We rent out reception robots to hotels, clinics and exhibition halls. We need a self-driving reception robot in the shape of a penguin, with a touch screen in its face, that greets visitors, answers questions and leads them to a desk. Children will push it and adults will lean on it.

We run the robots ourselves and pay for their repairs, so electronics, battery and drives must come out with common hand tools. The robots work indoors on hard floors, among people and tables and near stairs, and drive forwards and backwards. A stop button must halt the robot and hold it, on a ramp too. Staff must then be able to roll it away, even with a flat battery.

It must take our stock monitor: 13.3 inch, 12 V, glass 330 × 228 mm, VESA 75 with M4. It must also take our chargers: 29.4 V, 3 A, 5.5 × 2.1 mm plug.

This is a mid-priced product. The maker is a small robot workshop without a laminating room, and the yearly number won't pay for steel moulds.

| Need | Target or limit |
|---|---|
| Volume | 200 a year |
| Height | 1,100 mm at most |
| Width, length | 650 and 550 mm at most |
| Turning on the spot | within a 700 mm circle |
| Mass | 35 kg at most |
| Top speed | 1.2 m/s |
| Ramp, door sill | 1 in 12; 6 mm |
| Stairs | stops before the edge, both ways |
| Running time | 8 h at 24 V and 44 W mean |
| Recharge | 8 h at most |
| Screen centre | 700 to 900 mm above floor |
| Push on screen | 30 N anywhere, without tipping |
| Weight on head | 200 N |
| Standing | 10° slope, any heading |
| Battery change | 15 min, two people |

The designer's answer:

**What floors and visitors ask**

I size for the full 35 kg. A ramp of 1 in 12 pulls with 35 × 9.81 × 0.083 = 28.5 N, or 1.2 N m at each of two 165 mm wheels. A 30 N finger at the screen's top edge, 906 mm up, makes up to 23.6 N m about the rear wheels. A visitor leaning on the crown adds 200 N, behind whatever carries the head.

**Limbs that stay still**

Swinging flippers and a turning head would add expression. They would also add three motors, gaps that catch fingers, and the joints that children pull first. The operator pays for those, so head and flippers are fixed and the screen does the acting. It leans back 22° with its centre at 800 mm, for standing and seated visitors.

**Turning inside 700 mm**

The base has four rounded toes of 71 mm radius, centred 169 mm to the side and 166 mm fore and aft. With the driven wheels at mid-length, the toes sweep a 616 mm circle. With the wheels 150 mm further back, the front toes would sweep about 860 mm. Four 50 mm casters under the toes carry the ends.

**Six wheels on an uneven floor**

Rigidly mounted, six wheels rock, and a dip leaves the driven pair hanging. Each hub motor therefore needs springing. On a pivoted arm 80 mm long, 3.9 N m of drive torque would change the tyre's load by about 49 N, up or down with direction. I use an upright slide instead, where torque leaves the load alone.

The spring has a rate of 81,500 × 2.5⁴ / (8 × 23.5³ × 7) = 4.4 N/mm. Compressed by 13 mm it gives 57 N, and the unsprung parts add about 37 N, so each tyre presses with 94 N. At the foot or crest of a 1 in 12 ramp the wheel moves about 7.5 mm relative to the casters. The travel is 10 mm each way, ended by rubber buffers.

The tyre stands 47 mm outboard of its two 12 mm shafts. Less the wheel's own 30 N, its load there is 64 N. Plain bushes 57 mm long would see 53 N at each end, and at friction 0.2 would drag with 21 N, over a third of the spring's force. Linear ball bearings of that length replace them. The carrier is milled aluminium, with both bearing seats reamed in one set-up.

At friction 0.5 the tyres push with 94 N together and slip at 3.9 N m each. The motors give 3 N m rated and 8 N m peak, so grip is the limit. With the front casters loaded to 86 N, a 6 mm sill asks 86 × 16.25 / 19 = 74 N.

**Stairs, tables and people**

Four laser sensors in the jaw look down at about 39°, two ahead and two behind, and meet the floor 650 mm beyond the casters. Beam spread and a degree of error leave 600 mm. From 1.2 m/s, with 40 ms of delay, 35 kg stops in about 320 mm at friction 0.5 and 500 mm at 0.3. Sensors under the base would see an edge much later.

Ramps and sills are marked in the robot's map when it is set up. The controller holds the speed to 0.9 m/s from a metre before a ramp to its end, and to 0.5 m/s over a sill. Neither limit is in the model yet; both must be written into the controller's firmware before release.

A lidar under the base covers the floor, but wheels and casters shade part of its circle. Four 120° radars, a quarter turn apart, look through the plastic belly and cover those shadows and table tops.

**Carrying the head**

Hanging the head on the body shell would load painted seams. Two welded 25 mm square steel tubes with 2 mm walls stand on a 5 mm steel base plate instead. The screen push makes 23 N m at their feet, about 9 MPa.

A 6 mm steel fork on top carries the head. The crown load acts about 115 mm behind its 76 mm wide bend: 23 N m / 456 mm³ = 50 MPa. Beside the bend reliefs, 5 mm steel would see just under 200 MPa by my estimate, against a yield of 235 MPa. Daily leaning and the head's own weight ask for more margin, and 6 mm brings it to 200 × (5/6)² = 139 MPa for 0.2 kg more. That needs a test.

The monitor is held by its VESA holes on a plate backed by the head's bulkhead, so its glass border carries no weight.

**A skin without laminate or steel moulds**

Vacuum-formed ABS suits 200 sets: the tools are cheap and a router trims the parts. Hollow tools give body, head and band a true outside, but the wall varies, so rebates are routed where ribs, neck ring and bulkhead must fit. The body averages 4 mm and the other shells 3 mm. No sheet draws into the armpits, so each flipper is two formings, bonded to the belly and to a rib inside. Flat metal parts are laser-cut, some bent, without tools of their own.

**Power, stopping and cables**

A 24 V, 19.2 Ah lithium pack holds 461 Wh. Computer, screen, sensors and released brakes take about 35 W of the 44 W, leaving 9 W for driving, sound and losses.

The stop button takes the supply from motor relay, driver enable and both brakes. Each spring-applied brake holds 4 N m against the ramp's 1.2 N m, and a hand lever releases it without current. A charger's plug also blocks the drives.

Hub motors, driver, casters, sensors, computer and pack are bought. Head leads run up the mast and through a 50 mm neck opening. Motor leads hang in loops that follow the slides. There are no hoses.

**Building and repairing**

Lidar, slides and springs go on the base plate, then band, motors and casters from below, then mast and electronics trays. The bonded body drops over the mast and stands on six posts of its own. The head follows, and the battery goes in last.

For a battery change, two people lay the robot on its back and undo four screws. The pack unplugs itself as it comes out, with its fuse. The head lifts off after four screws, reached through the rear hatch once its leads are parted. With the neck bracket, a plug and six screws undone, the body lifts off too and bares the boards and the motors' plugs. Each motor then drops out through its well after four clamp screws. All this takes only hex keys and an 8 mm spanner, for the two nuts that strap the pack to its cover.

**Check against the brief**

- Volume: met in method, as none of the 200 sets needs a steel mould or laminating; cost not costed, so parts and hours must be priced before release.
- Height 980 of 1,100 mm, width 572 of 650, length 474 of 550, turning circle 616 of 700: met.
- Mass: the parts add up to 31.9 kg, without leads, glue and paint; to be weighed.
- Speed: 1.2 m/s asks 139 rpm; to be tested.
- Ramp and sill: met by calculation at friction 0.5; to be tested on polished floors. At 0.3 the tyres push with 56 N, but at 31.9 kg the front casters ask 59 N at the sill, and the driven tyres need friction 30.9 / 76.5 = 0.4 to climb it from rest. The robot therefore takes sills with a run at 0.5 m/s, where it carries 4.0 J. Even if the knock takes half, 2.0 J cover the front casters' lift of 0.4 J and the driven tyres' 1.3 J. Stopped at a sill, it backs off for a new run. To be tested both ways: the casters ask no more than 59 N only with the centre of mass right over the axle, and the sill's knock must not trip the inertial sensor, which stops the drives.
- Stairs: met by calculation on the level, both ways; to be tested. Down a 1 in 12 ramp at friction 0.3, stopping from 1.2 m/s would take about 950 mm. From the 0.9 m/s allowed there it takes 0.9² / (2 × 0.8) + 0.9 × 0.04 = 0.54 m, within the 600 mm: met by calculation once the firmware keeps that limit, to be tested too.
- Running time: 461 / 44 = 10.5 h, and 8.4 h from a pack worn to 80 %; to be tested. A 15 Ah pack would give 8.2 h new but 6.5 h worn, so this one has dearer cells of 3.2 Ah.
- Recharge: 19.2 Ah / 3 A = 6.4 h, plus the final taper; to be tested.
- Screen centre: 800 mm, between 700 and 900, met.
- Monitor and charger: the 331 × 229 mm window takes the 330 × 228 mm glass, the plate has VESA 75 holes for M4, and the jack takes the 5.5 × 2.1 mm plug and bears 30 V and 5 A: met. The monitor's housing, 308 × 204 mm and 15 mm deep, is assumed and must be measured on a stock one.
- Screen push: met. Tipping takes 313 N × 0.16 m = 50 N m against the finger's 23.6 N m, but at 31.9 kg the front casters lift and the robot rocks back about 0.9°.
- Weight on head: to be tested, at the fork's reliefs.
- 10° slope: met against tipping. With the centre of mass at an estimated 270 mm, the weight shifts 48 mm; the nearest caster line is 155 mm away. Against sliding, 35 kg pulls with 60 N and the braked tyres hold about 93 N at friction 0.5; to be tested on polished floors. At 0.3 they hold 55.5 N, enough for 32.5 kg but not for 35 kg, which leaves 0.6 kg for leads, glue and paint.
- Battery change: to be tested.

The main repair weakness is the body. Its halves, flippers and deck are bonded and painted as one, so a crack beyond filling costs the whole set.

**A mass still to be proved**

The model that follows has no mass for leads, glue and paint. Only a weighed robot can show that it stays within the 32.5 kg that its brakes hold on a slippery 10° slope. Above that, parts must be made lighter or the tyres pressed harder. The mass holds up release, as do the unwritten speed limits and the costing.

design.py (build123d, millimetres) builds the pieces and their assembly, and ends with product, the parts list, where each made piece names the folder of its shop programs. Its other words: bodies: what moves as one, the first standing still; joins: how the copies of a body hold; joints: a tree, each at 0 in the pose drawn; holds_by: the pair that keeps a setting, or hand, or load; stops: copies that meet at the end of a range; rolls: how it runs on the floor; springs: their two ends; cables: drawn only; order: each copy with the way it comes from, and how far; show: about six seconds of the product at work; along: threaded on before the wire is fixed; yearly: how many are made in a year; spec: the ratings, loads, sizes and flows of such a product; drives: what moves each axis. Part 1 of 3:

FILE: design.py
"""Penguin reception robot: a fixed head and fixed flippers on a sprung two-wheel drive and four casters."""
import functools
import math
from itertools import accumulate

from build123d import *

SIDES = (1, -1)  # the robot's left (+x) and right; it looks to -y
WALL = 3
BODY_WALL = 4  # on average, and about 3 at the toes; the halves are formed in hollow tools, so their outside is true and they shrink free
BOND, TRIM = 0.2, 0.1  # glue lines between formed faces, and at a trimmed edge

# Base
BAND_Z, DECK_Z, BODY_Z = 61, 92, 97
LOBE_X, LOBE_Y, LOBE_R = 169, 166, 71
BOW_Y, BOW_R, NOTCH_R = 184, 400, 28  # the bowed edge between two feet
BAND_DRAFT, BAND_R, DECK_R = 2, 8, 3
BAND_GAP = 0.8  # under the deck, so that the body seats on its posts and never on the band's rim
BAND_FLANGE, PLATE_INSET, PLATE, PLATE_BREAK, POST = 32, 11, 5, 0.4, 20
PLATE_Z = BAND_Z + WALL
FLOOR_Z = PLATE_Z + PLATE
BAND_SCREWS = [(0, y * 163) for y in SIDES] + [(x * 219, y * 120) for x in SIDES for y in SIDES]
POSTS = [(0, y * 140) for y in SIDES] + [(x * 195, y * 118) for x in SIDES for y in SIDES]
DECK_OPENINGS, DECK_CORNER = [(322, 252), (400, 184)], 10
CASTERS = [(x * 175, y * 180) for y in (-1, 1) for x in SIDES]
CASTER_D, CASTER_WIDTH, CASTER_TRAIL, CASTER_STEM = 50, 18, 20, 20

# Body. Rows of the belly: height, half width, depth in front of the seam and behind it
SEAM_Y, NECK_Z = -15, 614  # two halves, bonded at a seam that is filled and painted over
BELLY = ((70, 190, 131, 156), (100, 209, 145, 175), (160, 238, 165, 201), (220, 247, 172, 209), (280, 240, 167, 203), (340, 218, 152, 184),
         (400, 183, 129, 156), (460, 152, 107, 131), (520, 129, 87, 110), (580, 114, 69, 97), (640, 105, 58, 90))
FOOT_Z, FOOT_R, FOOT_TAPER, FOOT_BLEND = 101, 63, 1, 16
COVE_Z, COVE_R = 94, 9
TAIL_Y, TAIL_Z, TAIL_LENGTH, TAIL_R, TAIL_BLEND = 150, 277, 190, 66, 90
# Rows of a flipper: distance from the shoulder, half thickness, half width, outward camber
SHOULDER_X, SHOULDER_Z, FLIPPER_ANGLE, FLIPPER_END = 89, 586, 38.5, 54
FLIPPER = ((-30, 35, 14, 2), (10, 26, 23, -2), (55, 21, 32, -5), (110, 23, 41, -5), (180, 28, 46, -2), (250, 31, 48, 0))
FLARE, FLARE_REACH = 7, 5  # a flipper's root spreads on to the belly; it is formed apart and bonded there, since no sheet goes into the armpit
RIB, RIB_WIDTH, RIB_KNEE_Z, RIB_FOOT_X, RIB_PLAY, RIB_R = 10, 14, (130, 150), (203, 216), 0.4, 2.2
BLADE_Z, NOTCH_Z, DOG_BONE = (500, 570), 573, 3  # where a rib passes the belly's wall
REBATE_Z, REBATE_R = (112, 636), 12  # rebates for ribs and neck ring leave a land of WALL, however thick the wall is formed
NECK_RING, RING_HOLE, RING_LEAD_IN, PANEL_PLUG_Y, PANEL_PLUG_D = 5, 12, 1.5, 56, 16
RING_Z = NECK_Z - NECK_RING
PORT_Z, PORT_X = 166, 57
GAUGE, GAUGE_SCREW_X, GAUGE_EAR_DEPTH = (56, 26), 32, 1.45
BUTTON_D, BUTTON_HOLE, JACK_D, JACK_HOLE = 19, 19.5, 12, 12.3

# Head, in the face's frame: x across, y back from the face, z up the face from the screen's middle
FACE_Y, FACE_Z, FACE_LEAN = -27, 800, 22
HEAD = Pos(0, FACE_Y, FACE_Z) * Rot(-FACE_LEAN, 0, 0)
HEAD_MID, HEAD_HALF, HEAD_TOP, HEAD_CHIN = -9, 218, 208, 194
HEAD_DEPTH = 247
MOUTH_Y, RIM_R, HEAD_TAPER = 20, 16, 0.03
SQUARE_TOP, SQUARE_CHIN = 2.9, 2.2  # fullness of the outline: 2 is an ellipse
FULL_SIDE, FULL_TOP, FULL_CHIN = 2.8, 2.9, 2.0  # and of the back
NECK_PLAY, GAP, UNDER_HEAD_Z = 1.5, 0.5, 570
GLASS, GLASS_R, GLASS_THICK = (330, 228), 6, 1.6
PANEL, PANEL_BACK = (308, 204), 15
CAMERA_Z, MIC_Z, MIC_PITCH = 152, -150, 37
MICS = [(k - 1.5) * MIC_PITCH for k in range(4)]
PORTS = [(0, CAMERA_Z)] + [(x, MIC_Z) for x in MICS]
RIM_D, RIM_LIP, RIM_HOLE, RIM_BORE, RIM_LENGTH, RIM_CONE, RIM_BREAK = 12, 0.8, 9, 6, 4.5, 1.5, 0.3
RIM_SHANK = RIM_HOLE - 0.1
HATCH_Y, HATCH_Z, HATCH_LEAN, HATCH_HALF, HATCH_FULL, HATCH_SCREW_X = 223, 63, 14, (114, 83), 2.15, 105
SEAT_WALL, SEAT_DROP, SEAT_OPENING = 4.5, 5, (95, 73)
STOP_Z, STOP_TRAVEL = -51, 3
EAR_Y, EAR_Z, EAR_D, EAR_LIP, EAR_CROWN = 82, 2, 70, 1.6, 2.8
EAR_SINK, EAR_SPIGOT, EAR_LENGTH, EAR_ROOM, SPEAKER_D, SPEAKER_STEP = 2, 62, 7, 46, 52, 1.5
SPEAKER_SEAT, EAR_PLAY = SPEAKER_D + 0.2, 0.3
EAR_HOLE, EAR_RINGS = 2.5, [(0, 1), (6.5, 6), (13, 12), (19.5, 18)]
STEP_WINDOW = 18  # four, under the jaw

# Inside the head
FRAME, FRAME_SIZE, FRAME_R, FRAME_STANDOFF, GASKET, SEAL = 2, (352, 250), 40, 5, 2, 4
BOARD, BOARD_R, BOARD_HOLE = 1.6, 2, 3.2
CAMERA_SCREW_X, MIC_BOARD, MIC_SOCKET_X, MIC_SCREWS = 19, (164, 20), -70, [(x * MIC_PITCH, 0) for x in SIDES]
FACE_STANDOFFS = [(x * CAMERA_SCREW_X, CAMERA_Z) for x in SIDES] + [(x, MIC_Z) for x, _ in MIC_SCREWS]
VESA = [(x * 37.5, z * 37.5) for x in SIDES for z in SIDES]  # VESA 75, M4
SCREEN_PLATE, PLATE_SPINE, PLATE_BAR, PLATE_POST_X, PLATE_POST_Z = 2, 100, 28, 110, 114
PLATE_POSTS = [(x * PLATE_POST_X, z * PLATE_POST_Z) for x in SIDES for z in SIDES]
FACE_SCREWS, SPIGOT_D, SPIGOT, SPIGOT_PLAY = [(x * 30, z) for x in SIDES for z in (6, 118)], 7.1, 8, 0.5  # they and the head's screws lie in line with the hatch
SPIGOT_SEAT, SPIGOT_DEPTH = SPIGOT_D + SPIGOT_PLAY, SPIGOT - SCREEN_PLATE + SPIGOT_PLAY
BULKHEAD, FACE_PLAY, MOUTH_WALL, HEAD_ROOM = 10, 0.8, 2, 10
BULKHEAD_FRONT = PANEL_BACK + SCREEN_PLATE
BULKHEAD_BACK = BULKHEAD_FRONT + BULKHEAD
COMPUTER_Z, COMPUTER, COMPUTER_RISE = 65, (120, 90), 10
COMPUTER_SCREWS = [(x * 55, COMPUTER_Z + z * 40) for x in SIDES for z in SIDES]
COMPUTER_SOCKETS = {"loom": (0, -35), "microphones": (-25, -35), "screen": (-50, 0), "camera": (0, 36), "left speaker": (50, -12),
                    "right speaker": (-50, -22), "left antenna": (30, 36), "right antenna": (-30, 36)}
SCREEN_SOCKET, ANTENNA = (-125, COMPUTER_Z), (75, 145)
PRONG_X, PRONG_WIDTH, PRONG_TOP, PEG_Z, PEG_D, PEG = 72, 18, 104, 98, 6, 20
HEAD_SCREWS, HEAD_INSERT_D = [(x * PRONG_X, z) for x in SIDES for z in (28, 82)], 6
PEGS, PEG_SEAT = [(x * PRONG_X, PEG_Z) for x in SIDES], PEG_D + 0.1
# Four step beams leave the head 620 above the floor, and meet it at 39 degrees, outside the casters' tracks and 650 beyond them (600 with the beam's spread and 1 degree of error).
STEP_X, STEP_Z, STEP_DIP, STEP_SPLAY = 124, -121, 40, 12
STEP_SHEET, BEND_R, STEP_WIDTH, STEP_BASE, STEP_RUN_RISE, STEP_SEAT, STEP_SOCKET_HOLE = 3, 3, 36, 34, 20, 18, 11
STEP_LEGS = (54, 40, 30)  # the front sensor's, the run along the jaw, the rear sensor's
STEP_PLACES = [Pos(x * STEP_X, STEP_Z) * Rot(0, 0, x * STEP_SPLAY) for x in SIDES]
STEP_SCREW_X, STEP_BASE_SCREWS, STEP_SINK = 13.5, [(x * 10, 26) for x in SIDES], 2
STEP_SCREWS = [tuple((place * Pos(*screw)).position)[:2] for place in STEP_PLACES for screw in STEP_BASE_SCREWS]

# Mast and battery
MAST_X, MAST_Y, TUBE, TUBE_WALL, TUBE_R, MAST_PLATE, MAST_TOP = 55, -5, 25, 2, 3, 6, 604
TUBE_Z = FLOOR_Z + MAST_PLATE
TUBE_LENGTH = MAST_TOP - MAST_PLATE - TUBE_Z
MAST_BOLT_Y, NECK_HOLE = 35, 50
MAST_BOLTS = [(x * MAST_X, MAST_Y + y * MAST_BOLT_Y) for x in SIDES for y in SIDES]
NECK_SCREWS = [(x * 48, y * 36) for x in SIDES for y in SIDES]  # M6 on a circle of 120
NECK_POST, NECK_POST_SOLID, BRACKET, BRACKET_R, BRACKET_WIDTH = 25, 10, 6, 6, 76
BRACKET_FOOT, BRACKET_RELIEF = (118, 87), 5
BRACKET_Z, STEM_Z, CROTCH_Z, ELBOW = MAST_TOP + NECK_POST, -115, -90, (88, 10)
BATTERY, BATTERY_Y, STRAP, STRAP_WIDTH, PAD, PAD_GAP = (70, 170, 110), 20, 2, 30, 5, 3.5
STRAP_SCREW_Y, STRAP_END, BATTERY_PLAY = 98, 105, 1.5
BATTERY_PLUG_AT, BATTERY_PLUG, FUSE_AT, FUSE_HOLDER = (26, 68), (9, 22, 12), (-26, 60), (10, 24, 8)
FUSE_BLADE, FUSE_PITCH, FUSE_GRIP = (0.65, 5.2, 6.5), 9.3, 0.05  # ATO
DOCK, DOCK_BODY, DOCK_GAP, DOCK_FUNNEL, DOCK_FLANGE, DOCK_SCREW_Y = 3, (16, 30, 16), 2, 2.5, 3, 21
DOCK_AT, DOCK_Z = (BATTERY_PLUG_AT[0], BATTERY_Y + BATTERY_PLUG_AT[1]), PLATE_Z + BATTERY[2] + DOCK_GAP + DOCK_BODY[2]
DOCK_PAD, DOCK_HOLE, DOCK_BACK_Z, DOCK_BOLTS_Z = (24, 54), 12, 137, (145, 172)
DOCK_SCREWS = [(DOCK_AT[0], DOCK_AT[1] + y * DOCK_SCREW_Y) for y in SIDES]
BAY = (BATTERY[0] + 2 * BATTERY_PLAY, 2 * (STRAP_END + BATTERY_PLAY))  # the battery slides out through it while the robot lies on its back, on heels and head
COVER, COVER_SCREWS = 3, [(x * 48, y * 70) for x in SIDES for y in SIDES]
TRAY, TRAY_HALF, TRAY_HEIGHT, TRAY_FLANGE, TRAY_BEND, TRAY_Z, TRAY_SCREW_Z, TRAY_STANDOFF = 2, 93, 140, 17.5, 45, 270, 62, 8
TRAY_SCREWS = [(x * MAST_X, z * TRAY_SCREW_Z) for x in SIDES for z in SIDES]
RIVET_NUT_D, RIVET_NUT_FLANGE, RIVET_NUT_LENGTH = 6, 0.8, 10
RIVET_NUTS_Z = [*DOCK_BOLTS_Z, *(TRAY_Z + z * TRAY_SCREW_Z for z in SIDES)]
MOUNT_X, DRIVER, POWER_BOARD = 75, (136, 97, 31), (160, 96)
DRIVER_SCREWS = [(x * MOUNT_X, z * 30) for x in SIDES for z in SIDES]
DRIVER_SOCKETS, MOTOR_SOCKET_RISE = {"supply": (30, -36), "bus": (6, -36)}, 8
POWER_SCREWS = [(x * MOUNT_X, z * 43) for x in SIDES for z in SIDES]
POWER_SOCKETS = {"battery": (-56, -38), "driver": (-30, -38), "bus": (-6, -40), "lidar": (9, -40), "step 1": (24, -40), "step 2": (37, -40), "step 3": (50, -40),
                 "step 4": (63, -40), "panel": (-38, 39), "head": (30, 40), "stop": (56, 40), "left radars": (58, 25), "right radars": (58, 17.5)}
RADAR, RADAR_Z, RADAR_SEAT, RADAR_SOCKET_X = (60, 18), 44, 10.5, 29
RADAR_SCREWS = [(x * 19, 0) for x in SIDES]
CLIP, CLIP_BORE, CLIP_RISE, CLIP_SAG, MOTOR_CLIP_Z, LOOM_CLIP_Z, BACK_CLIP_Z = 19, 13, 8.5, 0.3, 185, (410, 500), (390, 500)

# Drive and lidar
WHEEL_D, WHEEL_WIDTH, TRACK, AXLE_D, AXLE_FLATS = 165, 45, 340, 16, 14
AXLE_Z = WHEEL_D / 2
LEVER_OUT, LEVER, LEVER_LENGTH, LEVER_TAB, LEVER_SPINDLE, LEVER_SWING = 23.5, 3, 52, (12, 10, 16), 8, 40  # the brake's hand release, reached under the band's flank
# Each motor slides straight up and down, so its torque doesn't change the load on its tyre: 57 N of spring and 37 N of its own weight.
CARRIER_X, CARRIER_WIDTH, CARRIER_LENGTH, CARRIER_HEIGHT, NOSE, NOSE_DROP, GROOVE_R, LEAD_IN = 123, 34, 124, 51, 46, 4, 4.2, 0.5
BUFFER_D, BUFFER, BUFFER_Y, TRAVEL = 12, 4, -56, 10
CARRIER_BOTTOM = FLOOR_Z + BUFFER + TRAVEL - AXLE_Z
CARRIER_TOP = CARRIER_BOTTOM + CARRIER_HEIGHT
SHAFT_D, SHAFT_Y, SHAFT_LENGTH, SHAFT_THREAD = 12, 40, 110, 15
SLIDE_D, SLIDE_LENGTH, SLIDE_FLANGE, SLIDE_SCREW_Y, SLIDE_THREAD = 21, 57, 6, 16, 12  # LMH12LUU
SLIDES = [(0, y * SHAFT_Y) for y in SIDES]
SLIDE_SCREWS = [(x, y + way * SLIDE_SCREW_Y) for x, y in SLIDES for way in SIDES]
SHAFTS = [(side * CARRIER_X, y) for side in SIDES for _, y in SLIDES]
AXLE_END = CARRIER_X - CARRIER_WIDTH / 2 - 4
CLAMP, CLAMP_THREAD, CLAMP_SCREWS = 8, 12, [(x * 10, y * 15) for x in SIDES for y in SIDES]
BRIDGE, BRIDGE_Z = 5, FLOOR_Z + SHAFT_LENGTH
SPRING_D, SPRING_WIRE, SPRING_COILS, SPRING_FITTED, SPRING_FREE = 26, 2.5, 7, 68, 81
GUIDE_D, GUIDE_LENGTH, GUIDE_FLANGE_D, GUIDE_FLANGE, GUIDE_THREAD, GUIDE_NOSE = 19.5, SPRING_FITTED - TRAVEL - BUFFER, 28, 3, 15, 2
SPRING_POCKET, SPRING_Z = SPRING_D + 2, BRIDGE_Z - GUIDE_FLANGE - SPRING_FITTED
SPRING_SEAT = AXLE_Z + CARRIER_TOP - SPRING_Z
LIDAR_Y, LIDAR_SCREW_X, EAR_FLANGE = -112, 24, 2
GROMMET_AT, GROMMET_D, GROMMET_BORE = (-45, LIDAR_Y + 10), 20, 15  # the lidar's plug passes the bore
LIDAR_SCREWS = [(x * LIDAR_SCREW_X, LIDAR_Y) for x in SIDES]
PLATE_THREADS = {3: LIDAR_SCREWS, 4: BAND_SCREWS, 5: COVER_SCREWS}
CLEAR = {2: 2.4, 3: 3.4, 4: 4.5, 5: 5.5, 6: 6.6, 8: 9, 10: 11}
SUNK = 6.8  # for M3
STANDOFF_D, CLINCH_D, INSERT_D, WASHER = 4.2, 5.4, 4, 1.6
BOTTOM, TOP = (Align.CENTER, Align.CENTER, Align.MIN), (Align.CENTER, Align.CENTER, Align.MAX)


# The sculpted skin

@functools.cache
def curvatures(places, sizes):
    """Of a natural cubic spline, at its knots."""
    steps, bend = [b - a for a, b in zip(places, places[1:])], [0] * len(places)
    slopes = [(b - a) / h for a, b, h in zip(sizes, sizes[1:], steps)]
    for i in list(range(1, len(steps))) * 20:
        bend[i] = (6 * (slopes[i] - slopes[i - 1]) - steps[i - 1] * bend[i - 1] - steps[i] * bend[i + 1]) / (2 * (steps[i - 1] + steps[i]))
    return bend


def smooth(rows, at):
    """The sizes at a place between the rows."""
    places, *columns = zip(*rows)
    k = max(0, min(len(rows) - 2, sum(place <= at for place in places) - 1))
    step = places[k + 1] - places[k]
    t, bends = (at - places[k]) / step, [curvatures(places, size) for size in columns]
    return [size[k] * (1 - t) + size[k + 1] * t - step ** 2 / 6 * t * (1 - t) * ((2 - t) * bend[k] + (1 + t) * bend[k + 1]) for size, bend in zip(columns, bends)]


def turns(count):
    return [k * math.tau / count for k in range(count)]


def between(first, last, count):
    return [first + (last - first) * k / count for k in range(count + 1)]


def loop(points):
    """A smooth closed line through the points."""
    return Wire([Edge.make_spline(points, periodic=True, parameters=list(range(len(points) + 1)))])


def outward(spot, s, t, step=1e-4):
    """The normal of the surface spot(s, t), where s runs along a form and t anticlockwise round it."""
    return (spot(s, t + step) - spot(s, t - step)).cross(spot(s + step, t) - spot(s - step, t)).normalized()


def skin(spot, stations, along, inset, count):
    """A loft through the surface's sections at the stations, inset from it."""
    sections = [[spot(s, t) - outward(spot, s, t) * inset for t in turns(count)] for s in stations]
    for end in (0, -1):
        level = sum(point.dot(along) for point in sections[end]) / count
        sections[end] = [point + along * (level - point.dot(along)) for point in sections[end]]
    return Solid.make_loft([loop(points) for points in sections])


def last_inside(inside, near, far):
    """The value between near and far at which inside() ends."""
    for _ in range(40):
        middle = (near + far) / 2
        near, far = (middle, far) if inside(middle) else (near, middle)
    return near


def creases(part):
    """The edges along which two curved faces meet at an angle."""
    curved = [face for face in part.faces() if face.geom_type != GeomType.PLANE]
    beside = lambda edge: [face for face in curved if any(edge.is_same(other) for other in face.edges())]
    return [edge for edge in part.edges() if len(pair := beside(edge)) == 2 and pair[0].normal_at(edge @ 0.5).dot(pair[1].normal_at(edge @ 0.5)) < 0.995]


def belly_spot(side, z, t):
    """side: -1 the front, 1 the rear, whose middle lies at t = pi."""
    wide, front, rear = smooth(BELLY, z)
    return Vector(side * wide * math.sin(t), SEAM_Y - side * (rear if side > 0 else front) * math.cos(t), z)


def belly_under(side, z, t, inset):
    """So far under the belly's skin."""
    return belly_spot(side, z, t) - outward(functools.partial(belly_spot, side), z, t) * inset


@functools.cache
def belly_form(side, inset):
    return skin(functools.partial(belly_spot, side), between(BELLY[0][0], BELLY[-1][0], 19), Vector(0, 0, 1), inset, 24)


def off_belly(side, point):
    """How far a point near the belly lies outside it."""
    wide, front, rear = smooth(BELLY, point.Z)
    t = math.atan2(side * point.X / wide, -side * (point.Y - SEAM_Y) / (rear if side > 0 else front))
    return (point - belly_spot(side, point.Z, t)).dot(outward(functools.partial(belly_spot, side), point.Z, t))


FLIPPER_WAY = Vector(0, 0, -1).rotate(Axis.Y, -FLIPPER_ANGLE)
FLIPPER_STATIONS = between(FLIPPER[0][0], FLIPPER[-1][0], 20) + [FLIPPER[-1][0] + FLIPPER_END * math.sin(math.radians(a)) for a in (15, 30, 45, 58, 70, 80, 88)]


def flipper_spot(side, place, t):
    """On the left flipper."""
    wrist, out, back = FLIPPER[-1][0], FLIPPER_WAY.rotate(Axis.Y, -90), Vector(0, -side, 0)
    thick, wide, camber = smooth(FLIPPER, min(place, wrist))
    share = math.sqrt(1 - (max(place - wrist, 0) / FLIPPER_END) ** 2)
    middle = Vector(SHOULDER_X, SEAM_Y, SHOULDER_Z) + FLIPPER_WAY * place + out * camber
    spot = middle + (back * wide * math.cos(t) + FLIPPER_WAY.cross(back) * thick * math.sin(t)) * share
    return spot + back * math.cos(t) * FLARE / (1 + math.exp(off_belly(side, spot) / FLARE_REACH))


@functools.cache
def flipper_form(side, inset=0):
    """The solid left flipper, with its root running on into the front (-1) or the rear (1) of the belly."""
    return skin(functools.partial(flipper_spot, side), FLIPPER_STATIONS, FLIPPER_WAY, inset, 32)


def foot(side, hand, inset):
    """A roll that runs from the seam to a round toe."""
    radius, length, taper = FOOT_R - inset, LOBE_Y + 40, math.radians(FOOT_TAPER)
    with BuildPart() as roll:
        with BuildSketch(Plane((hand * LOBE_X, side * LOBE_Y, FOOT_Z), (0, side, 0), (side, 0, 0))):
            with BuildLine():
                toe = CenterArc((0, 0), radius, 0, FOOT_TAPER - 90)
                Polyline(toe @ 1, (-length, -radius / math.cos(taper) - length * math.tan(taper)), (-length, 0), (radius, 0))
            make_face()
        revolve(axis=Axis((hand * LOBE_X, 0, FOOT_Z), (0, 1, 0)))
    return roll.part


def tail(inset):
    with BuildPart() as bump:
        with BuildSketch(Plane((0, TAIL_Y, TAIL_Z))):
            Ellipse(TAIL_LENGTH / 2 - inset, TAIL_R - inset)
            split(bisect_by=Plane.XZ)
        revolve(axis=Axis((0, TAIL_Y, TAIL_Z), (1, 0, 0)))
    return bump.part


@functools.cache
def body_form(side, inset=0):
    """The solid front (-1) or rear (1) half of the body, inset from its skin. It runs a little past the trimmed edges."""
    past = 2 if inset else 1
    beyond, ledge_z = Plane((0, SEAM_Y - side * past, 0), z_dir=(0, side, 0)), COVE_Z - inset
    with BuildPart() as form:
        add(belly_form(side, inset))
        if side > 0:
            add(tail(inset))
            fillet(creases(form.part), TAIL_BLEND + inset)
        add([foot(side, hand, inset) for hand in SIDES])
        split(bisect_by=Plane.XY.offset(COVE_Z - 10))
        split(bisect_by=beyond)
        fillet(creases(form.part), FOOT_BLEND + 0.9 * inset)  # a little tighter inside, which keeps the wall whole in the valleys
        with BuildSketch(Plane.XY.offset(ledge_z)):
            Rectangle(600, 600)
        extrude(amount=-20)
        split(bisect_by=beyond)
        ledge = form.faces().filter_by(Plane.XY).filter_by_position(Axis.Z, ledge_z - 0.1, ledge_z + 0.1)[0]
        fillet(ledge.edges().filter_by(GeomType.LINE, reverse=True), COVE_R + inset)
        split(bisect_by=Plane.XY.offset(BODY_Z - past))
    return form.part


def flank(z, deep):
    """On the left seam, so deep under the belly's skin: x and z."""
    return Vector(*tuple(belly_under(1, z, math.pi / 2, deep))[::2])


def seam_rebate():
    with BuildSketch(Plane.XZ.offset(-SEAM_Y)) as outline:
        with BuildLine():
            left = Spline([flank(z, WALL) for z in between(*REBATE_Z, 24)])
            mirror(left, Plane.YZ)
            for end in (left @ 0, left @ 1):
                Line(end, (-end.X, end.Y))
        make_face()
        fillet(outline.vertices(), REBATE_R)
    return outline.sketch


def ring_outline(inset):
    """So far inside the neck's top."""
    rim = [belly_under(side, NECK_Z + GAP, t, inset) for side in SIDES for t in between(math.pi / 2, 1.5 * math.pi, 24)[:-1]]
    return Face(loop([(point.X, point.Y) for point in rim]))


def body_half(side):
    with BuildPart() as half:
        add(body_form(side))
        split(bisect_by=Plane.XY.offset(BODY_Z + TRIM))
        split(bisect_by=Plane.XY.offset(NECK_Z), keep=Keep.BOTTOM)
        split(bisect_by=Plane((0, SEAM_Y + side * TRIM, 0), z_dir=(0, side, 0)))
        add(body_form(side, BODY_WALL), mode=Mode.SUBTRACT)
        extrude(seam_rebate(), RIB / 2 + TRIM, both=True, mode=Mode.SUBTRACT)
        extrude(Pos(0, 0, RING_Z - BOND) * ring_outline(WALL), 2 * NECK_RING, dir=(0, 0, 1), mode=Mode.SUBTRACT)
        with Locations((0, SEAM_Y, BLADE_Z[0])):  # notches for the ribs, under the flippers
            Box(600, RIB + 2 * TRIM, NOTCH_Z - BLADE_Z[0], align=BOTTOM, mode=Mode.SUBTRACT)
    return half.part


@functools.cache
def flipper_half(side, hand):
    """Its root is trimmed to the belly."""
    with BuildPart() as half:
        if hand < 0:
            mirror(flipper_half(side, 1), Plane.YZ)
        else:
            add(flipper_form(side))
            split(bisect_by=Plane((0, SEAM_Y + side * TRIM, 0), z_dir=(0, side, 0)))
            add(flipper_form(side, WALL), mode=Mode.SUBTRACT)
            add(belly_form(side, -BOND), mode=Mode.SUBTRACT)
    return half.part


def back_plane(x, z):
    """Tangent to the back."""
    back, t = functools.partial(belly_spot, 1), math.pi - math.asin(x / smooth(BELLY, z)[0])
    out = outward(back, z, t)
    return Plane(back(z, t), Vector(0, 0, 1).cross(out), out)


def head_gauge(point):
    """1 on the head's skin, and less inside it."""
    back, z = (point.Y - MOUTH_Y) / (HEAD_DEPTH - MOUTH_Y), point.Z - HEAD_MID
    if back >= 1:
        return math.inf
    left = lambda full: (1 - max(back, 0) ** full) ** (1 / full) * (1 - HEAD_TAPER * back)
    high, full, square = (HEAD_TOP, FULL_TOP, SQUARE_TOP) if z > 0 else (HEAD_CHIN, FULL_CHIN, SQUARE_CHIN)
    return (abs(point.X / HEAD_HALF / left(FULL_SIDE)) ** square + abs(z / high / left(full)) ** square) ** (1 / square)


def head_spot(y, t):
    middle, way = Vector(0, y, HEAD_MID), Vector(-math.sin(t), 0, -math.cos(t))
    return middle + way / head_gauge(middle + way)


def head_plane(start, way):
    """Tangent to the head, where a line from inside meets its skin."""
    start, way = Vector(start), Vector(way)
    spot = start + way * last_inside(lambda far: head_gauge(start + way * far) < 1, 0, 400)
    out = Vector(*(head_gauge(spot + way / 1e4) - head_gauge(spot - way / 1e4) for way in (Vector(1, 0, 0), Vector(0, 1, 0), Vector(0, 0, 1))))
    return Plane(spot, Vector(0, 0, 1).cross(out), out)


def mouth_spot(t, inset, y):
    """On the outline where face and head meet."""
    out = (head_spot(MOUTH_Y, t + 1e-4) - head_spot(MOUTH_Y, t - 1e-4)).cross(Vector(0, 1, 0)).normalized()
    return head_spot(MOUTH_Y, t) - out * inset + Vector(0, y - MOUTH_Y, 0)


def rim_spot(run, t):
    """run: along the rim's round, from the flat face back to the mouth."""
    angle = min(run / RIM_R, math.pi / 2)
    y = RIM_R * (1 - math.cos(angle)) + run - RIM_R * angle
    return mouth_spot(t, RIM_R * (1 - math.sin(angle)) + (MOUTH_Y - y) * HEAD_TAPER, y)


@functools.cache
def head_form(inset=0):
    """The solid back of the head, inset from its skin."""
    start = MOUTH_Y - 2
    return skin(head_spot, [start + (HEAD_DEPTH - start) * (1 - (1 - k / 24) ** 2.5) for k in range(24)], Vector(0, 1, 0), inset, 48)


@functools.cache
def face_form(inset=0):
    return skin(rim_spot, between(0.1, RIM_R * math.pi / 2 + MOUTH_Y - RIM_R + 2, 12), Vector(0, 1, 0), inset, 48)


def mouth_outline(inset, y):
    return Face(loop([mouth_spot(t, inset, y) for t in turns(48)]))


def rebate_outline():
    """It runs out at the chin, where the wall in front of the neck stays whole."""
    return Face(loop([mouth_spot(t, WALL + 2 * GAP if math.cos(t) > 0.98 else MOUTH_WALL, BULKHEAD_BACK) for t in turns(48)]))


def neck_outline():
    """Where the neck enters the head, with play, seen from below."""
    points = []
    for t in turns(24):
        neck = lambda z: belly_spot(-1, z, t + math.pi) if math.cos(t) > 0 else belly_spot(1, z, t)
        crease = neck(last_inside(lambda z: head_gauge((HEAD.inverse() * Pos(neck(z))).position) > 1, 560, NECK_Z))
        out = Vector(crease.X, crease.Y - SEAM_Y).normalized()
        points.append(Vector(crease.X, crease.Y, UNDER_HEAD_Z) + out * NECK_PLAY)
    return Face(loop([(HEAD.inverse() * Pos(point)).position for point in points]))


def hatch_outline(half_wide, half_high):
    """On the hatch's own plane."""
    full = lambda value: math.copysign(abs(value) ** (2 / HATCH_FULL), value)
    return Face(loop([(half_wide * full(math.cos(t)), half_high * full(math.sin(t))) for t in turns(16)]))


def base_outline(inset):
    """Four toes, joined by straight flanks and, over a notch, by a bow in front and behind."""
    bow, toe = Vector(0, BOW_Y - BOW_R), Vector(LOBE_X, LOBE_Y)
    to_bow, to_toe, apart = BOW_R + NOTCH_R, LOBE_R + NOTCH_R, (toe - bow).length
    up = (toe - bow).normalized().rotate(Axis.Z, math.degrees(math.acos((to_bow ** 2 + apart ** 2 - to_toe ** 2) / (2 * to_bow * apart))))
    notch = bow + up * to_bow
    with BuildSketch() as outline:
        with BuildLine():
            flank = Line((LOBE_X + LOBE_R - inset, -LOBE_Y), (LOBE_X + LOBE_R - inset, LOBE_Y))
            tip = TangentArc(flank @ 1, toe + (notch - toe).normalized() * (LOBE_R - inset), tangent=flank % 1)
            hollow = TangentArc(tip @ 1, bow + up * (BOW_R - inset), tangent=tip % 1)
            mirror([tip, hollow], Plane.XZ)
            mirror(about=Plane.YZ)
            for y in SIDES:
                end = hollow @ 1
                ThreePointArc((end.X, y * end.Y), (0, y * (BOW_Y - inset)), (-end.X, y * end.Y))
        make_face()
    return outline.sketch


def behind_face(y):
    """A plane of the head, parallel to the face and looking forward."""
    return Plane.XZ.offset(-y)


def bores(places, diameter, depth):
    """A drill at each place, reaching both ways from it."""
    with BuildPart() as drills:
        with Locations(*places):
            Cylinder(diameter / 2, 2 * depth)
    return drills.part


HATCH = Plane((0, HATCH_Y, HATCH_Z), (-1, 0, 0), (0, math.cos(math.radians(HATCH_LEAN)), math.sin(math.radians(HATCH_LEAN))))
HATCH_SCREWS = [head_plane(HATCH.from_local_coords((x * HATCH_SCREW_X, 0, -20)), HATCH.z_dir) for x in SIDES]
STOP = head_plane((0, 100, STOP_Z), (0, 1, 0))
EARS = [head_plane((0, EAR_Y, EAR_Z), (x, 0, 0)).offset(-EAR_SINK) for x in SIDES]
POWER_PORT, GAUGE_PORT, JACK_PORT = (back_plane(x, PORT_Z) for x in (PORT_X, 0, -PORT_X))
GAUGE_SCREWS = [GAUGE_PORT.location * Pos(x * GAUGE_SCREW_X, 0) for x in SIDES]

# A sensor bracket's frame is the bulkhead's back, with z looking forward. Its sensors look along the -Z of their seats.
STEP_WAYS = [Vector(0, 0, -1).rotate(Axis.X, rise) for rise in (STEP_DIP + FACE_LEAN - 90, STEP_RUN_RISE, 90 + FACE_LEAN - STEP_DIP)]
STEP_KNEES = list(accumulate([way * leg for way, leg in zip(STEP_WAYS, STEP_LEGS)], initial=Vector(0, 0, -STEP_SHEET / 2)))
STEP_SEATS = [Plane(middle, (1, 0, 0), way.rotate(Axis.X, 90)).offset(-STEP_SHEET / 2)
              for middle, way in ((STEP_KNEES[1] - STEP_WAYS[0] * STEP_SEAT, STEP_WAYS[0]), (STEP_KNEES[2] + STEP_WAYS[2] * STEP_SEAT, STEP_WAYS[2]))]
STEP_BRACKETS = [behind_face(BULKHEAD_BACK).location * place for place in STEP_PLACES]
STEP_SENSORS = [Plane(bracket * seat.location) for seat in STEP_SEATS for bracket in STEP_BRACKETS]
STEP_WINDOWS = [Plane(head_plane(sensor.origin, -sensor.z_dir).origin, sensor.x_dir, -sensor.z_dir) for sensor in STEP_SENSORS]


# Shells

def make_body_front():
    return body_half(-1)


def gauge_window():
    with BuildSketch() as window:
        RectangleRounded(GAUGE[0] + 2 * GAP, GAUGE[1] + 2 * GAP, 2.5)
    return window.sketch


def make_body_rear():
    with BuildPart() as shell:
        add(body_half(1))
        extrude(GAUGE_PORT * gauge_window(), 10, both=True, mode=Mode.SUBTRACT)
        add([bores([POWER_PORT], BUTTON_HOLE, 10), bores([JACK_PORT], JACK_HOLE, 10), bores(GAUGE_SCREWS, CLEAR[2], 10)], mode=Mode.SUBTRACT)
    return shell.part


def make_flipper_left_front():
    return flipper_half(-1, 1)


def make_flipper_left_rear():
    return flipper_half(1, 1)


def make_flipper_right_front():
    return flipper_half(-1, -1)


def make_flipper_right_rear():
    return flipper_half(1, -1)


def make_seam_rib():
    """Stands in a notch of the deck, carries the neck ring and runs out into the flipper; the shells' rebates close on it."""
    inset, paddle = WALL + RIB_PLAY, functools.partial(flipper_spot, 1)
    level = lambda z, deep: flank(last_inside(lambda at: flank(at, deep).Y < z, z - 20, z + 20), deep)
    inside = lambda place, t: paddle(place, t) - outward(paddle, place, t) * inset
    blade = lambda place, t: Vector(*tuple(inside(place, t))[::2])
    clear = 2 * RIB_R - inset  # of the belly's outside, in the slot that takes its wall
    armpit = last_inside(lambda place: off_belly(1, inside(place, math.pi / 2)) < clear, 60, 200)
    shoulder = last_inside(lambda place: blade(place, -math.pi / 2).Y > BLADE_Z[1], 0, 100)
    (heel, toe), (ankle, knee), places = RIB_FOOT_X, RIB_KNEE_Z, FLIPPER_STATIONS[:-1]
    with BuildPart() as rib:
        with BuildSketch(Plane.XZ) as outline:
            with BuildLine():
                belly = Spline([flank(z, inset) for z in between(knee, BLADE_Z[0] + 2, 14)])
                slot = TangentArc(belly @ 1, flank(BLADE_Z[0] + 2, -clear), tangent=belly % 1)
                edge = Spline([blade(place, math.pi / 2) for place in [armpit, *places] if place == armpit or place > armpit + 5] +
                              [blade(place, -math.pi / 2) for place in [*places[::-1], shoulder] if place == shoulder or place > shoulder + 5])
                Line(slot @ 1, edge @ 0)
                inner = Spline([level(z, inset + RIB_WIDTH) for z in between(knee, RING_Z, 16)])
                neck = Spline([level(z, inset) for z in between(BLADE_Z[1], RING_Z, 3)])
                Line(edge @ 1, neck @ 0)
                Line(neck @ 1, inner @ 1)
                Polyline(inner @ 0, (heel, ankle), (heel, DECK_Z), (toe, DECK_Z), (toe, ankle), belly @ 0)
            make_face()
            fillet([outline.vertices().sort_by_distance(corner)[0] for corner in (neck @ 0, (toe, ankle), inner @ 0)], RIB_R)
        extrude(amount=RIB / 2, both=True)
    return rib.part


def make_neck_ring():
    """Bonded into the neck's rebate. It slides over the mast's four posts, which so centre the body under the head."""
    with BuildPart() as ring:
        extrude(Pos(0, -MAST_Y) * ring_outline(WALL + BOND), NECK_RING, dir=(0, 0, 1))
        Hole(NECK_HOLE / 2 + 3)
        with Locations((0, PANEL_PLUG_Y - MAST_Y)):
            Hole(PANEL_PLUG_D / 2 + 0.2)
        with Locations(*[Plane((x, y, 0), z_dir=(0, 0, -1)) for x, y in NECK_SCREWS]):
            CounterSinkHole(RING_HOLE / 2, RING_HOLE / 2 + RING_LEAD_IN, counter_sink_angle=90)
    return ring.part


def deck_opening():
    with BuildSketch() as opening:
        for size in DECK_OPENINGS:
            Rectangle(*size)
        fillet(opening.vertices(), DECK_CORNER)
        with Locations((0, SEAM_Y)):  # notches for the ribs' feet
            Rectangle(2 * (RIB_FOOT_X[1] + BOND), RIB + 2 * BOND)
            with GridLocations(2 * RIB_FOOT_X[1] - DOG_BONE, RIB - DOG_BONE, 2, 2):
                Circle(DOG_BONE)
    return opening.sketch


def make_deck():
    """The white ledge that the body stands on."""
    with BuildPart() as deck:
        extrude(base_outline(0), BODY_Z - DECK_Z)
        fillet(deck.faces().sort_by(Axis.Z)[-1].edges(), DECK_R)
        extrude(deck_opening(), BODY_Z - DECK_Z, mode=Mode.SUBTRACT)
        with Locations(*POSTS):
            Hole(CLEAR[6] / 2)
    return deck.part


def band_form(inset=0):
    """The solid pan. It runs a little past the deck's underside, which is at z = 0."""
    with BuildPart() as pan:
        extrude(Pos(0, 0, 2) * base_outline(inset), DECK_Z + 2 - BAND_Z - inset, dir=(0, 0, -1))
        draft(pan.faces().filter_by(Plane.XY, reverse=True), Plane.XY, -BAND_DRAFT)
        fillet(pan.faces().sort_by(Axis.Z)[0].edges(), BAND_R - inset)
    return pan.part


def make_base_band():
    with BuildPart() as band:
        add(band_form())
        split(bisect_by=Plane.XY.offset(-BAND_GAP), keep=Keep.BOTTOM)
        add(band_form(WALL), mode=Mode.SUBTRACT)
        extrude(base_outline(BAND_FLANGE), BAND_Z - DECK_Z, mode=Mode.SUBTRACT)
        with Locations(*BAND_SCREWS):
            Hole(CLEAR[4] / 2)
    return band.part


def screen_window():
    with BuildSketch(behind_face(0)) as window:
        RectangleRounded(GLASS[0] + 2 * GAP, GLASS[1] + 2 * GAP, GLASS_R + GAP)
    return window.sketch


def make_face_shell():
    with BuildPart() as shell:
        add(face_form())
        split(bisect_by=behind_face(MOUTH_Y - TRIM))
        add(face_form(WALL), mode=Mode.SUBTRACT)
        extrude(screen_window(), 5, both=True, mode=Mode.SUBTRACT)
        add(bores([behind_face(0) * Pos(x, z) for x, z in PORTS], RIM_HOLE, 5), mode=Mode.SUBTRACT)
    return shell.part


def make_head_shell():
    """Only its outside comes true from the tool, so a rebate is routed in its mouth: it centres and stops the bulkhead, however thick the wall is there."""
    with BuildPart() as shell:
        add(head_form())
        split(bisect_by=behind_face(MOUTH_Y + TRIM), keep=Keep.BOTTOM)
        add(head_form(WALL), mode=Mode.SUBTRACT)
        extrude(rebate_outline(), BULKHEAD, dir=(0, -1, 0), mode=Mode.SUBTRACT)
        extrude(HATCH * hatch_outline(*(half + GAP for half in HATCH_HALF)), 30, both=True, mode=Mode.SUBTRACT)
        extrude(neck_outline(), 60, dir=Plane(HEAD.inverse()).z_dir, mode=Mode.SUBTRACT)
        add([bores([STOP], BUTTON_HOLE, 10), bores(EARS, EAR_SPIGOT + EAR_PLAY, 10), bores(STEP_WINDOWS, STEP_WINDOW, 20)], mode=Mode.SUBTRACT)
        with Locations(*EARS):
            Cylinder((EAR_D + EAR_PLAY) / 2, 5, align=BOTTOM, mode=Mode.SUBTRACT)
    return shell.part


def make_hatch():
    with BuildPart() as hatch:
        extrude(hatch_outline(*HATCH_HALF), 30)
        add(HATCH.to_local_coords(head_form()), mode=Mode.INTERSECT)
        add(HATCH.to_local_coords(head_form(WALL)), mode=Mode.SUBTRACT)
        with Locations(*[HATCH.location.inverse() * screw.location for screw in HATCH_SCREWS]):
            CounterSinkHole(CLEAR[3] / 2, SUNK / 2, 10, 90)
    return hatch.part


def seat_outline():
    """It leaves a land on the ring's outer edge."""
    return section(HATCH.to_local_coords(head_form(WALL + BOND + 1.2)), Plane.XY.offset(-SEAT_DROP), mode=Mode.PRIVATE)


def make_hatch_seat():
    """A ring behind the hatch's opening. It is bonded with the hatch screwed on it and taped flush, so gap-filling glue makes up for a thinner crown."""
    with BuildPart() as seat:
        extrude(seat_outline(), 30, dir=(0, 0, 1))
        add(HATCH.to_local_coords(head_form(WALL + BOND)), mode=Mode.INTERSECT)
        add(HATCH.to_local_coords(head_form(WALL + BOND + SEAT_WALL)), mode=Mode.SUBTRACT)
        extrude(hatch_outline(*SEAT_OPENING), 30, both=True, mode=Mode.SUBTRACT)
        add(bores([HATCH.location.inverse() * screw.location for screw in HATCH_SCREWS], INSERT_D, 15), mode=Mode.SUBTRACT)
    return seat.part


def make_ear_grille():
    """Carries a speaker behind its holes."""
    with BuildPart() as grille:
        with BuildSketch(Plane.XZ):
            with BuildLine():
                crown = TangentArc((0, EAR_CROWN), (EAR_D / 2, EAR_LIP), tangent=(1, 0))
                Polyline(crown @ 1, (EAR_D / 2, 0), (EAR_SPIGOT / 2, 0), (EAR_SPIGOT / 2, LEAD_IN - EAR_LENGTH), (EAR_SPIGOT / 2 - LEAD_IN, -EAR_LENGTH),
                         (SPEAKER_SEAT / 2, -EAR_LENGTH), (SPEAKER_SEAT / 2, -SPEAKER_STEP), (EAR_ROOM / 2, -SPEAKER_STEP), (EAR_ROOM / 2, 0), (0, 0), crown @ 0)
            make_face()
        revolve(axis=Axis.Z)
        for radius, count in EAR_RINGS:
            with PolarLocations(radius, count):
                Hole(EAR_HOLE / 2)
    return grille.part


def make_port_rim():
    """The metal eye of the camera and of each microphone."""
    with BuildPart() as rim:
        Cylinder(RIM_D / 2, RIM_LIP, align=BOTTOM)
        Cylinder(RIM_SHANK / 2, RIM_LENGTH, align=TOP)
        chamfer(rim.faces().sort_by(Axis.Z)[0].edges() + rim.faces().sort_by(Axis.Z)[-1].edges(), RIM_BREAK)
        with Locations((0, 0, RIM_LIP)):
            CounterSinkHole(RIM_BORE / 2, RIM_BORE / 2 + RIM_CONE, counter_sink_angle=90)
    return rim.part


# Inside the head

def make_screen_frame():
    """Bonded behind the face; it carries the screen plate, camera and microphones."""
    with BuildPart() as frame:
        with BuildSketch():
            RectangleRounded(*FRAME_SIZE, FRAME_R)
            with Locations((0, CAMERA_Z - 12)):
                RectangleRounded(2 * CAMERA_SCREW_X + 20, 50, 6)
            with Locations((0, MIC_Z + 12)):
                RectangleRounded(MIC_BOARD[0] + 10, 50, 6)
            RectangleRounded(PANEL[0] + 2, PANEL[1] + 2, 5, mode=Mode.SUBTRACT)
        extrude(amount=-FRAME)
        with Locations(*PORTS):
            Hole(RIM_HOLE / 2 + 0.3)
        with Locations(*FACE_STANDOFFS, *PLATE_POSTS):
            Hole(STANDOFF_D / 2)
    return frame.part


def make_screen_plate():
    """Stands on four posts of the screen frame. It carries the monitor, and is screwed to the bulkhead, so that no load passes through the glass."""
    with BuildPart() as plate:
        with BuildSketch() as outline:
            Rectangle(PLATE_SPINE, 2 * PLATE_POST_Z)
            with GridLocations(0, 2 * PLATE_POST_Z, 1, 2):
                Rectangle(2 * PLATE_POST_X + PLATE_BAR, PLATE_BAR)
            fillet(outline.vertices(), 8)
        extrude(amount=-SCREEN_PLATE)
        for diameter, places in ((CLEAR[4], VESA), (CLEAR[3], PLATE_POSTS), (SPIGOT_D, FACE_SCREWS)):
            with Locations(*places):
                Hole(diameter / 2)
    return plate.part


def make_screen_gasket():
    """A dust seal, stuck on the frame. The glass's border squeezes it by 30 %."""
    with BuildPart() as gasket:
        with BuildSketch():
            RectangleRounded(GLASS[0] - 2, GLASS[1] - 2, 12)
            RectangleRounded(PANEL[0] + 4, PANEL[1] + 4, 6, mode=Mode.SUBTRACT)
        extrude(amount=GASKET)
    return gasket.part


def make_microphone_seal():
    """Squeezed by a quarter between the board and the screen frame."""
    with BuildPart() as seal:
        Cylinder(MIC_BOARD[1] / 2, SEAL, align=BOTTOM)
        Hole(RIM_HOLE / 2)
    return seal.part


def make_microphone_board():
    with BuildPart() as board:
        Box(*MIC_BOARD, BOARD, align=BOTTOM)
        fillet(board.edges().filter_by(Axis.Z), BOARD_R)
        with Locations(*MIC_SCREWS):
            Hole(BOARD_HOLE / 2)
        with Locations(*[(x, 0) for x in MICS]):
            Hole(0.5 / 2)
    return board.part

def make_bulkhead():
    """Bonded into the rebate of the head's mouth; its standing part guides the face."""
    with BuildPart() as bulkhead:
        for inset, start, end in ((WALL + FACE_PLAY, BULKHEAD_FRONT, MOUTH_Y + TRIM), (MOUTH_WALL + BOND, MOUTH_Y + TRIM, BULKHEAD_BACK)):
            extrude(mouth_outline(inset, start), end - start, dir=(0, 1, 0))
        with BuildSketch(behind_face(BULKHEAD_FRONT)):
            with Locations((-142, 10), (142, 10)):
                RectangleRounded(86, 190, 40)
            with Locations((0, -95)):
                RectangleRounded(120, 50, 20)
            with Locations((0, CAMERA_Z)):
                RectangleRounded(60, 30, 6)
            with Locations((0, MIC_Z)):
                RectangleRounded(MIC_BOARD[0] + 6, MIC_BOARD[1] + 6, 6)
            with Locations((0, HEAD_MID - HEAD_CHIN)):  # clears the neck
                RectangleRounded(110, 40, 8)
        extrude(amount=-BULKHEAD, mode=Mode.SUBTRACT)
        with Locations(behind_face(BULKHEAD_FRONT)):
            for diameter, places in ((HEAD_ROOM, VESA + PLATE_POSTS), (3, COMPUTER_SCREWS), (HEAD_INSERT_D, HEAD_SCREWS), (PEG_SEAT, PEGS)):
                with Locations(*places):
                    Hole(diameter / 2)
            with Locations(*FACE_SCREWS):
                Hole(CLEAR[4] / 2)
                CounterSinkHole(SPIGOT_SEAT / 2, SPIGOT_SEAT / 2 + LEAD_IN, SPIGOT_DEPTH, 90)
            with Locations(*STEP_SCREWS):
                CounterBoreHole(CLEAR[3] / 2, SPIGOT_SEAT / 2, STEP_SINK)
    return bulkhead.part


# Chassis

def bent_section(plane, corners, thickness, radius):
    """A bent sheet's section; the corners lie on its middle line."""
    with BuildSketch(plane) as section:
        with BuildLine():
            FilletPolyline(corners, radius=radius + thickness / 2)
        trace(line_width=thickness)
    return section.sketch


def make_base_plate():
    """The edges of its outline, wells and bay are broken on both faces: hands reach them at the brake levers and the battery."""
    with BuildPart() as plate:
        extrude(base_outline(PLATE_INSET), PLATE)
        with BuildSketch() as wells:
            for side in SIDES:
                with Locations((side * (TRACK / 2 + 2), 0)):  # the brake's lever lies outboard of the tyre
                    Rectangle(WHEEL_WIDTH + 13, WHEEL_D + 9)
                with Locations((side * CARRIER_X, 0)):
                    Rectangle(CARRIER_WIDTH + 12, NOSE + 8)
                with Locations((side * AXLE_END, 0)):  # clears the motor's cable as the wheel drops
                    Rectangle(28, 26)
            with Locations((0, BATTERY_Y)):
                Rectangle(*BAY)
            fillet(wells.vertices(), 5)
        extrude(amount=PLATE, mode=Mode.SUBTRACT)
        chamfer(plate.faces().filter_by(Plane.XY).edges(), PLATE_BREAK)
        for diameter, places in [(CLEAR[10], CASTERS), (CLEAR[8], MAST_BOLTS), (CLEAR[6], POSTS + SHAFTS), (GROMMET_D, [GROMMET_AT]), *PLATE_THREADS.items()]:
            with Locations(*places):
                Hole(diameter / 2)
    return plate.part


def make_mast_foot():
    """One stands on each side of the battery's bay."""
    with BuildPart() as plate:
        Box(2 * MAST_X - BAY[0] - 2, 2 * MAST_BOLT_Y + 28, MAST_PLATE, align=BOTTOM)
        fillet(plate.edges().filter_by(Axis.Z), 5)
        with Locations((0, -MAST_BOLT_Y), (0, MAST_BOLT_Y)):
            Hole(CLEAR[8] / 2)
    return plate.part


def make_mast_tube():
    with BuildPart() as tube:
        with BuildSketch():
            RectangleRounded(TUBE, TUBE, TUBE_R)
            RectangleRounded(TUBE - 2 * TUBE_WALL, TUBE - 2 * TUBE_WALL, TUBE_R - TUBE_WALL, mode=Mode.SUBTRACT)
        extrude(amount=TUBE_LENGTH)
        with Locations(*[Plane((0, TUBE / 2, z - TUBE_Z), z_dir=(0, 1, 0)) for z in RIVET_NUTS_Z]):
            Hole(RIVET_NUT_D / 2)
    return tube.part


def make_mast_top():
    with BuildPart() as plate:
        Box(148, 94, MAST_PLATE, align=BOTTOM)
        fillet(plate.edges().filter_by(Axis.Z), 20)
        Hole(NECK_HOLE / 2)
        with Locations(*NECK_SCREWS):
            Hole(6 / 2)
    return plate.part


BRACKET_FACE = Plane(Pos(0, -MAST_Y, -BRACKET_Z) * HEAD * behind_face(BULKHEAD_BACK).location)


def make_neck_bracket():
    """Its forked leg leans as the face does. The head hangs by two pegs in the prongs' notches, and a straight driver reaches its four screws through the hatch."""
    top = BRACKET_FACE.from_local_coords((0, STEM_Z, -BRACKET / 2))
    knee = top.Y - (top.Z - BRACKET / 2) * math.tan(math.radians(FACE_LEAN))
    inner, outer = PRONG_X - PRONG_WIDTH / 2, PRONG_X + PRONG_WIDTH / 2
    half = [(BRACKET_WIDTH / 2, STEM_Z), ELBOW, (outer, PRONG_TOP), (inner, PRONG_TOP), (inner, ELBOW[1])]
    with BuildPart() as bracket:
        extrude(bent_section(Plane.YZ, [(0, BRACKET / 2), (knee, BRACKET / 2), (top.Y, top.Z)], BRACKET, BRACKET_R), BRACKET_WIDTH / 2, both=True)
        with BuildSketch():
            RectangleRounded(*BRACKET_FOOT, 8)
            with Locations(*[(x * (BRACKET_WIDTH + BRACKET_RELIEF) / 2, -BRACKET_FOOT[1] / 2) for x in SIDES]):  # round reliefs, where the bend leaves the foot
                Circle(BRACKET_RELIEF / 2, mode=Mode.SUBTRACT)
        extrude(amount=BRACKET)
        Hole(NECK_HOLE / 2 + 3, BRACKET)
        with Locations(*NECK_SCREWS):
            Hole(CLEAR[6] / 2, BRACKET)
        with BuildSketch(BRACKET_FACE) as fork:
            Polygon(*half, (0, CROTCH_Z), *[(-x, z) for x, z in half[::-1]], align=None)
            fillet(fork.vertices().filter_by_position(Axis.Y, CROTCH_Z - 1, ELBOW[1] + 1), 12)
            with Locations(*[(x, z + BOND + PEG / 2) for x, z in PEGS]):
                SlotCenterToCenter(PEG, PEG_D + 2 * BOND, rotation=90, mode=Mode.SUBTRACT)
            fillet(fork.vertices().group_by(Axis.Y)[-1], 2.5)
            with Locations(*HEAD_SCREWS):
                Circle(CLEAR[5] / 2, mode=Mode.SUBTRACT)
        extrude(amount=-BRACKET)
    return bracket.part


TRAY_KNEE, TRAY_WAY = Vector(TRAY_HALF, 0, -TRAY / 2), Vector(1, 0, 0).rotate(Axis.Y, TRAY_BEND)
RADAR_SEATS = [Plane(Rot(0, 0, turn) * Plane(TRAY_KNEE + TRAY_WAY * RADAR_SEAT, (0, 1, 0), TRAY_WAY.rotate(Axis.Y, -90)).offset(TRAY / 2).location * Pos(x * RADAR_Z, 0))
               for x, turn in zip(SIDES, (0, 180))]
RADAR_STANDOFFS = [seat * Pos(*screw) for seat in RADAR_SEATS for screw in RADAR_SCREWS]


def make_electronics_tray():
    """One in front of the mast carries the driver, one behind it the power board. Its top is z = 0; each flange slants toward the mast and carries a radar."""
    half = [(point.X, point.Z) for point in (TRAY_KNEE, TRAY_KNEE + TRAY_WAY * TRAY_FLANGE)]
    with BuildPart() as tray:
        extrude(bent_section(Plane.XZ, [(-x, z) for x, z in half[::-1]] + half, TRAY, TRAY), TRAY_HEIGHT / 2, both=True)
        for diameter, places in ((CLEAR[4], TRAY_SCREWS), (CLINCH_D, DRIVER_SCREWS), (STANDOFF_D, POWER_SCREWS)):
            with Locations(*places):
                Hole(diameter / 2)
        add(bores(RADAR_STANDOFFS, STANDOFF_D, 2 * TRAY), mode=Mode.SUBTRACT)
    return tray.part


def make_power_board():
    """Motor relay, precharge and enable switches, converters and the motion controller."""
    with BuildPart() as board:
        Box(*POWER_BOARD, BOARD, align=BOTTOM)
        fillet(board.edges().filter_by(Axis.Z), BOARD_R)
        with Locations(*POWER_SCREWS):
            Hole(BOARD_HOLE / 2)
    return board.part


def make_battery_cover():
    """Shuts the bay from below, and comes out with the battery strapped on it."""
    with BuildPart() as cover:
        with BuildSketch() as outline:
            with Locations((0, BATTERY_Y)):
                Rectangle(BAY[0] + 15, BAY[1] + 7)
            with Locations(*COVER_SCREWS):
                Rectangle(20, 22)
            fillet(outline.vertices(), 4)
        extrude(amount=-COVER)
        with Locations(*COVER_SCREWS, *[(0, BATTERY_Y + y * STRAP_SCREW_Y) for y in SIDES]):
            Hole(CLEAR[5] / 2)
    return cover.part


def make_battery_strap():
    wall, top = BATTERY[1] / 2 + BATTERY_PLAY + STRAP / 2, BATTERY[2] + PAD_GAP + STRAP / 2
    half = [(wall, top), (wall, STRAP / 2), (STRAP_END, STRAP / 2)]
    with BuildPart() as strap:
        extrude(bent_section(Plane.YZ, [(-y, z) for y, z in half[::-1]] + half, STRAP, STRAP), STRAP_WIDTH / 2, both=True)
        with Locations((0, -STRAP_SCREW_Y), (0, STRAP_SCREW_Y)):
            Hole(CLEAR[5] / 2)
    return strap.part


def make_battery_pad():
    with BuildPart() as pad:
        Box(STRAP_WIDTH - 4, BATTERY[1] - 30, PAD, align=TOP)
        fillet(pad.edges().filter_by(Axis.Z), 3)
    return pad.part


DOCK_BACK = Plane((MAST_X, MAST_Y + TUBE / 2 + RIVET_NUT_FLANGE + DOCK, 0), (-1, 0, 0), (0, 1, 0))


def make_dock_bracket():
    """Screwed to the left mast tube. It holds the socket that the battery plugs itself into as it is pushed home, so no lead hangs loose near the wheels."""
    knee, (pad_x, pad_y), level = DOCK_BACK.origin.Y - DOCK / 2, DOCK_AT, DOCK_Z + DOCK / 2
    tip, inner, outer, near, far = pad_x - DOCK_PAD[0] / 2, MAST_X - TUBE / 2, MAST_X + TUBE / 2, pad_y - DOCK_PAD[1] / 2, pad_y + DOCK_PAD[1] / 2
    with BuildPart() as bracket:
        extrude(bent_section(Plane.YZ, [(knee, DOCK_BACK_Z), (knee, level), (far + DOCK, level)], DOCK, BEND_R), outer + DOCK, dir=(1, 0, 0))
        with BuildSketch() as plan:
            Polygon((inner, 0), (outer, 0), (outer, far), (tip, far), (tip, near), (inner, near), align=None)
            fillet(plan.vertices().filter_by_position(Axis.Y, near - 1, far + 1), 5)
        extrude(amount=level + DOCK, mode=Mode.INTERSECT)
        for diameter, places in ((DOCK_HOLE, [DOCK_AT]), (3, DOCK_SCREWS)):
            with Locations(*[(x, y, DOCK_Z + DOCK) for x, y in places]):
                Hole(diameter / 2)
        add(bores([DOCK_BACK * Pos(0, z) for z in DOCK_BOLTS_Z], CLEAR[4], 2 * DOCK), mode=Mode.SUBTRACT)
    return bracket.part


def make_sensor_bracket():
    """Runs from the bulkhead along the inside of the jaw, and aims one step sensor at the floor ahead and one behind."""
    corners = [(STEP_BASE, -STEP_SHEET / 2), *[(knee.Y, knee.Z) for knee in STEP_KNEES]]
    with BuildPart() as bracket:
        extrude(bent_section(Plane.YZ, corners, STEP_SHEET, BEND_R), STEP_WIDTH / 2, both=True)
        with Locations(*STEP_BASE_SCREWS):
            Hole(3 / 2, STEP_SHEET)
        add(bores([seat * Pos(x * STEP_SCREW_X, 0) for seat in STEP_SEATS for x in SIDES], 3, 2 * STEP_SHEET), mode=Mode.SUBTRACT)
        add(bores(STEP_SEATS, STEP_SOCKET_HOLE, 2 * STEP_SHEET), mode=Mode.SUBTRACT)
    return bracket.part


# Suspension

def carrier_outline():
    """About the motor's axle, which lies in the groove of its nose."""
    with BuildSketch(Plane.YZ) as outline:
        with Locations((0, CARRIER_BOTTOM)):
            RectangleRounded(CARRIER_LENGTH, CARRIER_HEIGHT, 1, align=(Align.CENTER, Align.MIN))
        with Locations((0, -NOSE_DROP)):
            Rectangle(NOSE, CARRIER_HEIGHT, align=(Align.CENTER, Align.MIN))
        fillet(outline.vertices().group_by(Axis.Y)[1].filter_by_position(Axis.X, -NOSE, NOSE), GROOVE_R)
        with Locations((0, AXLE_FLATS / 2)):
            RectangleRounded(AXLE_D + 0.1, CARRIER_HEIGHT, GROOVE_R, align=(Align.CENTER, Align.MAX), mode=Mode.SUBTRACT)
    return outline.sketch


def make_wheel_carrier():
    """Slides on two upright shafts, with the spring between them."""
    with BuildPart() as carrier:
        extrude(carrier_outline(), CARRIER_WIDTH / 2, both=True)
        with Locations((0, 0, CARRIER_TOP)):
            Hole(SPRING_POCKET / 2, SPRING_SEAT)
            with Locations(*SLIDES):
                CounterSinkHole(SLIDE_D / 2, SLIDE_D / 2 + LEAD_IN, counter_sink_angle=90)
            with Locations(*SLIDE_SCREWS):
                Hole(4 / 2, SLIDE_THREAD)
                Hole(3.3 / 2, SLIDE_THREAD + 4)
        with Locations(*[Plane((x, y, -NOSE_DROP), z_dir=(0, 0, -1)) for x, y in CLAMP_SCREWS]):
            Hole(5 / 2, CLAMP_THREAD)
            Hole(4.2 / 2, CLAMP_THREAD + 4)
    return carrier.part


def make_axle_clamp():
    """Screwed on from below with 2 N m a screw, so that the motor drops out through its well."""
    with BuildPart() as clamp:
        Box(CARRIER_WIDTH, NOSE, CLAMP, align=TOP)
        fillet(clamp.edges().filter_by(Axis.Z), 4)
        with Locations(*CLAMP_SCREWS):
            Hole(CLEAR[5] / 2)
    return clamp.part


def make_spring_bridge():
    """Ties the shafts' tops. Their screws are tightened with the carrier run up and down, which sets them parallel."""
    with BuildPart() as bridge:
        with BuildSketch():
            RectangleRounded(GUIDE_FLANGE_D, 2 * (SHAFT_Y + SHAFT_D), 6)
        extrude(amount=BRIDGE)
        Hole(CLEAR[5] / 2)
        with Locations(*SLIDES):
            Hole(CLEAR[6] / 2)
    return bridge.part
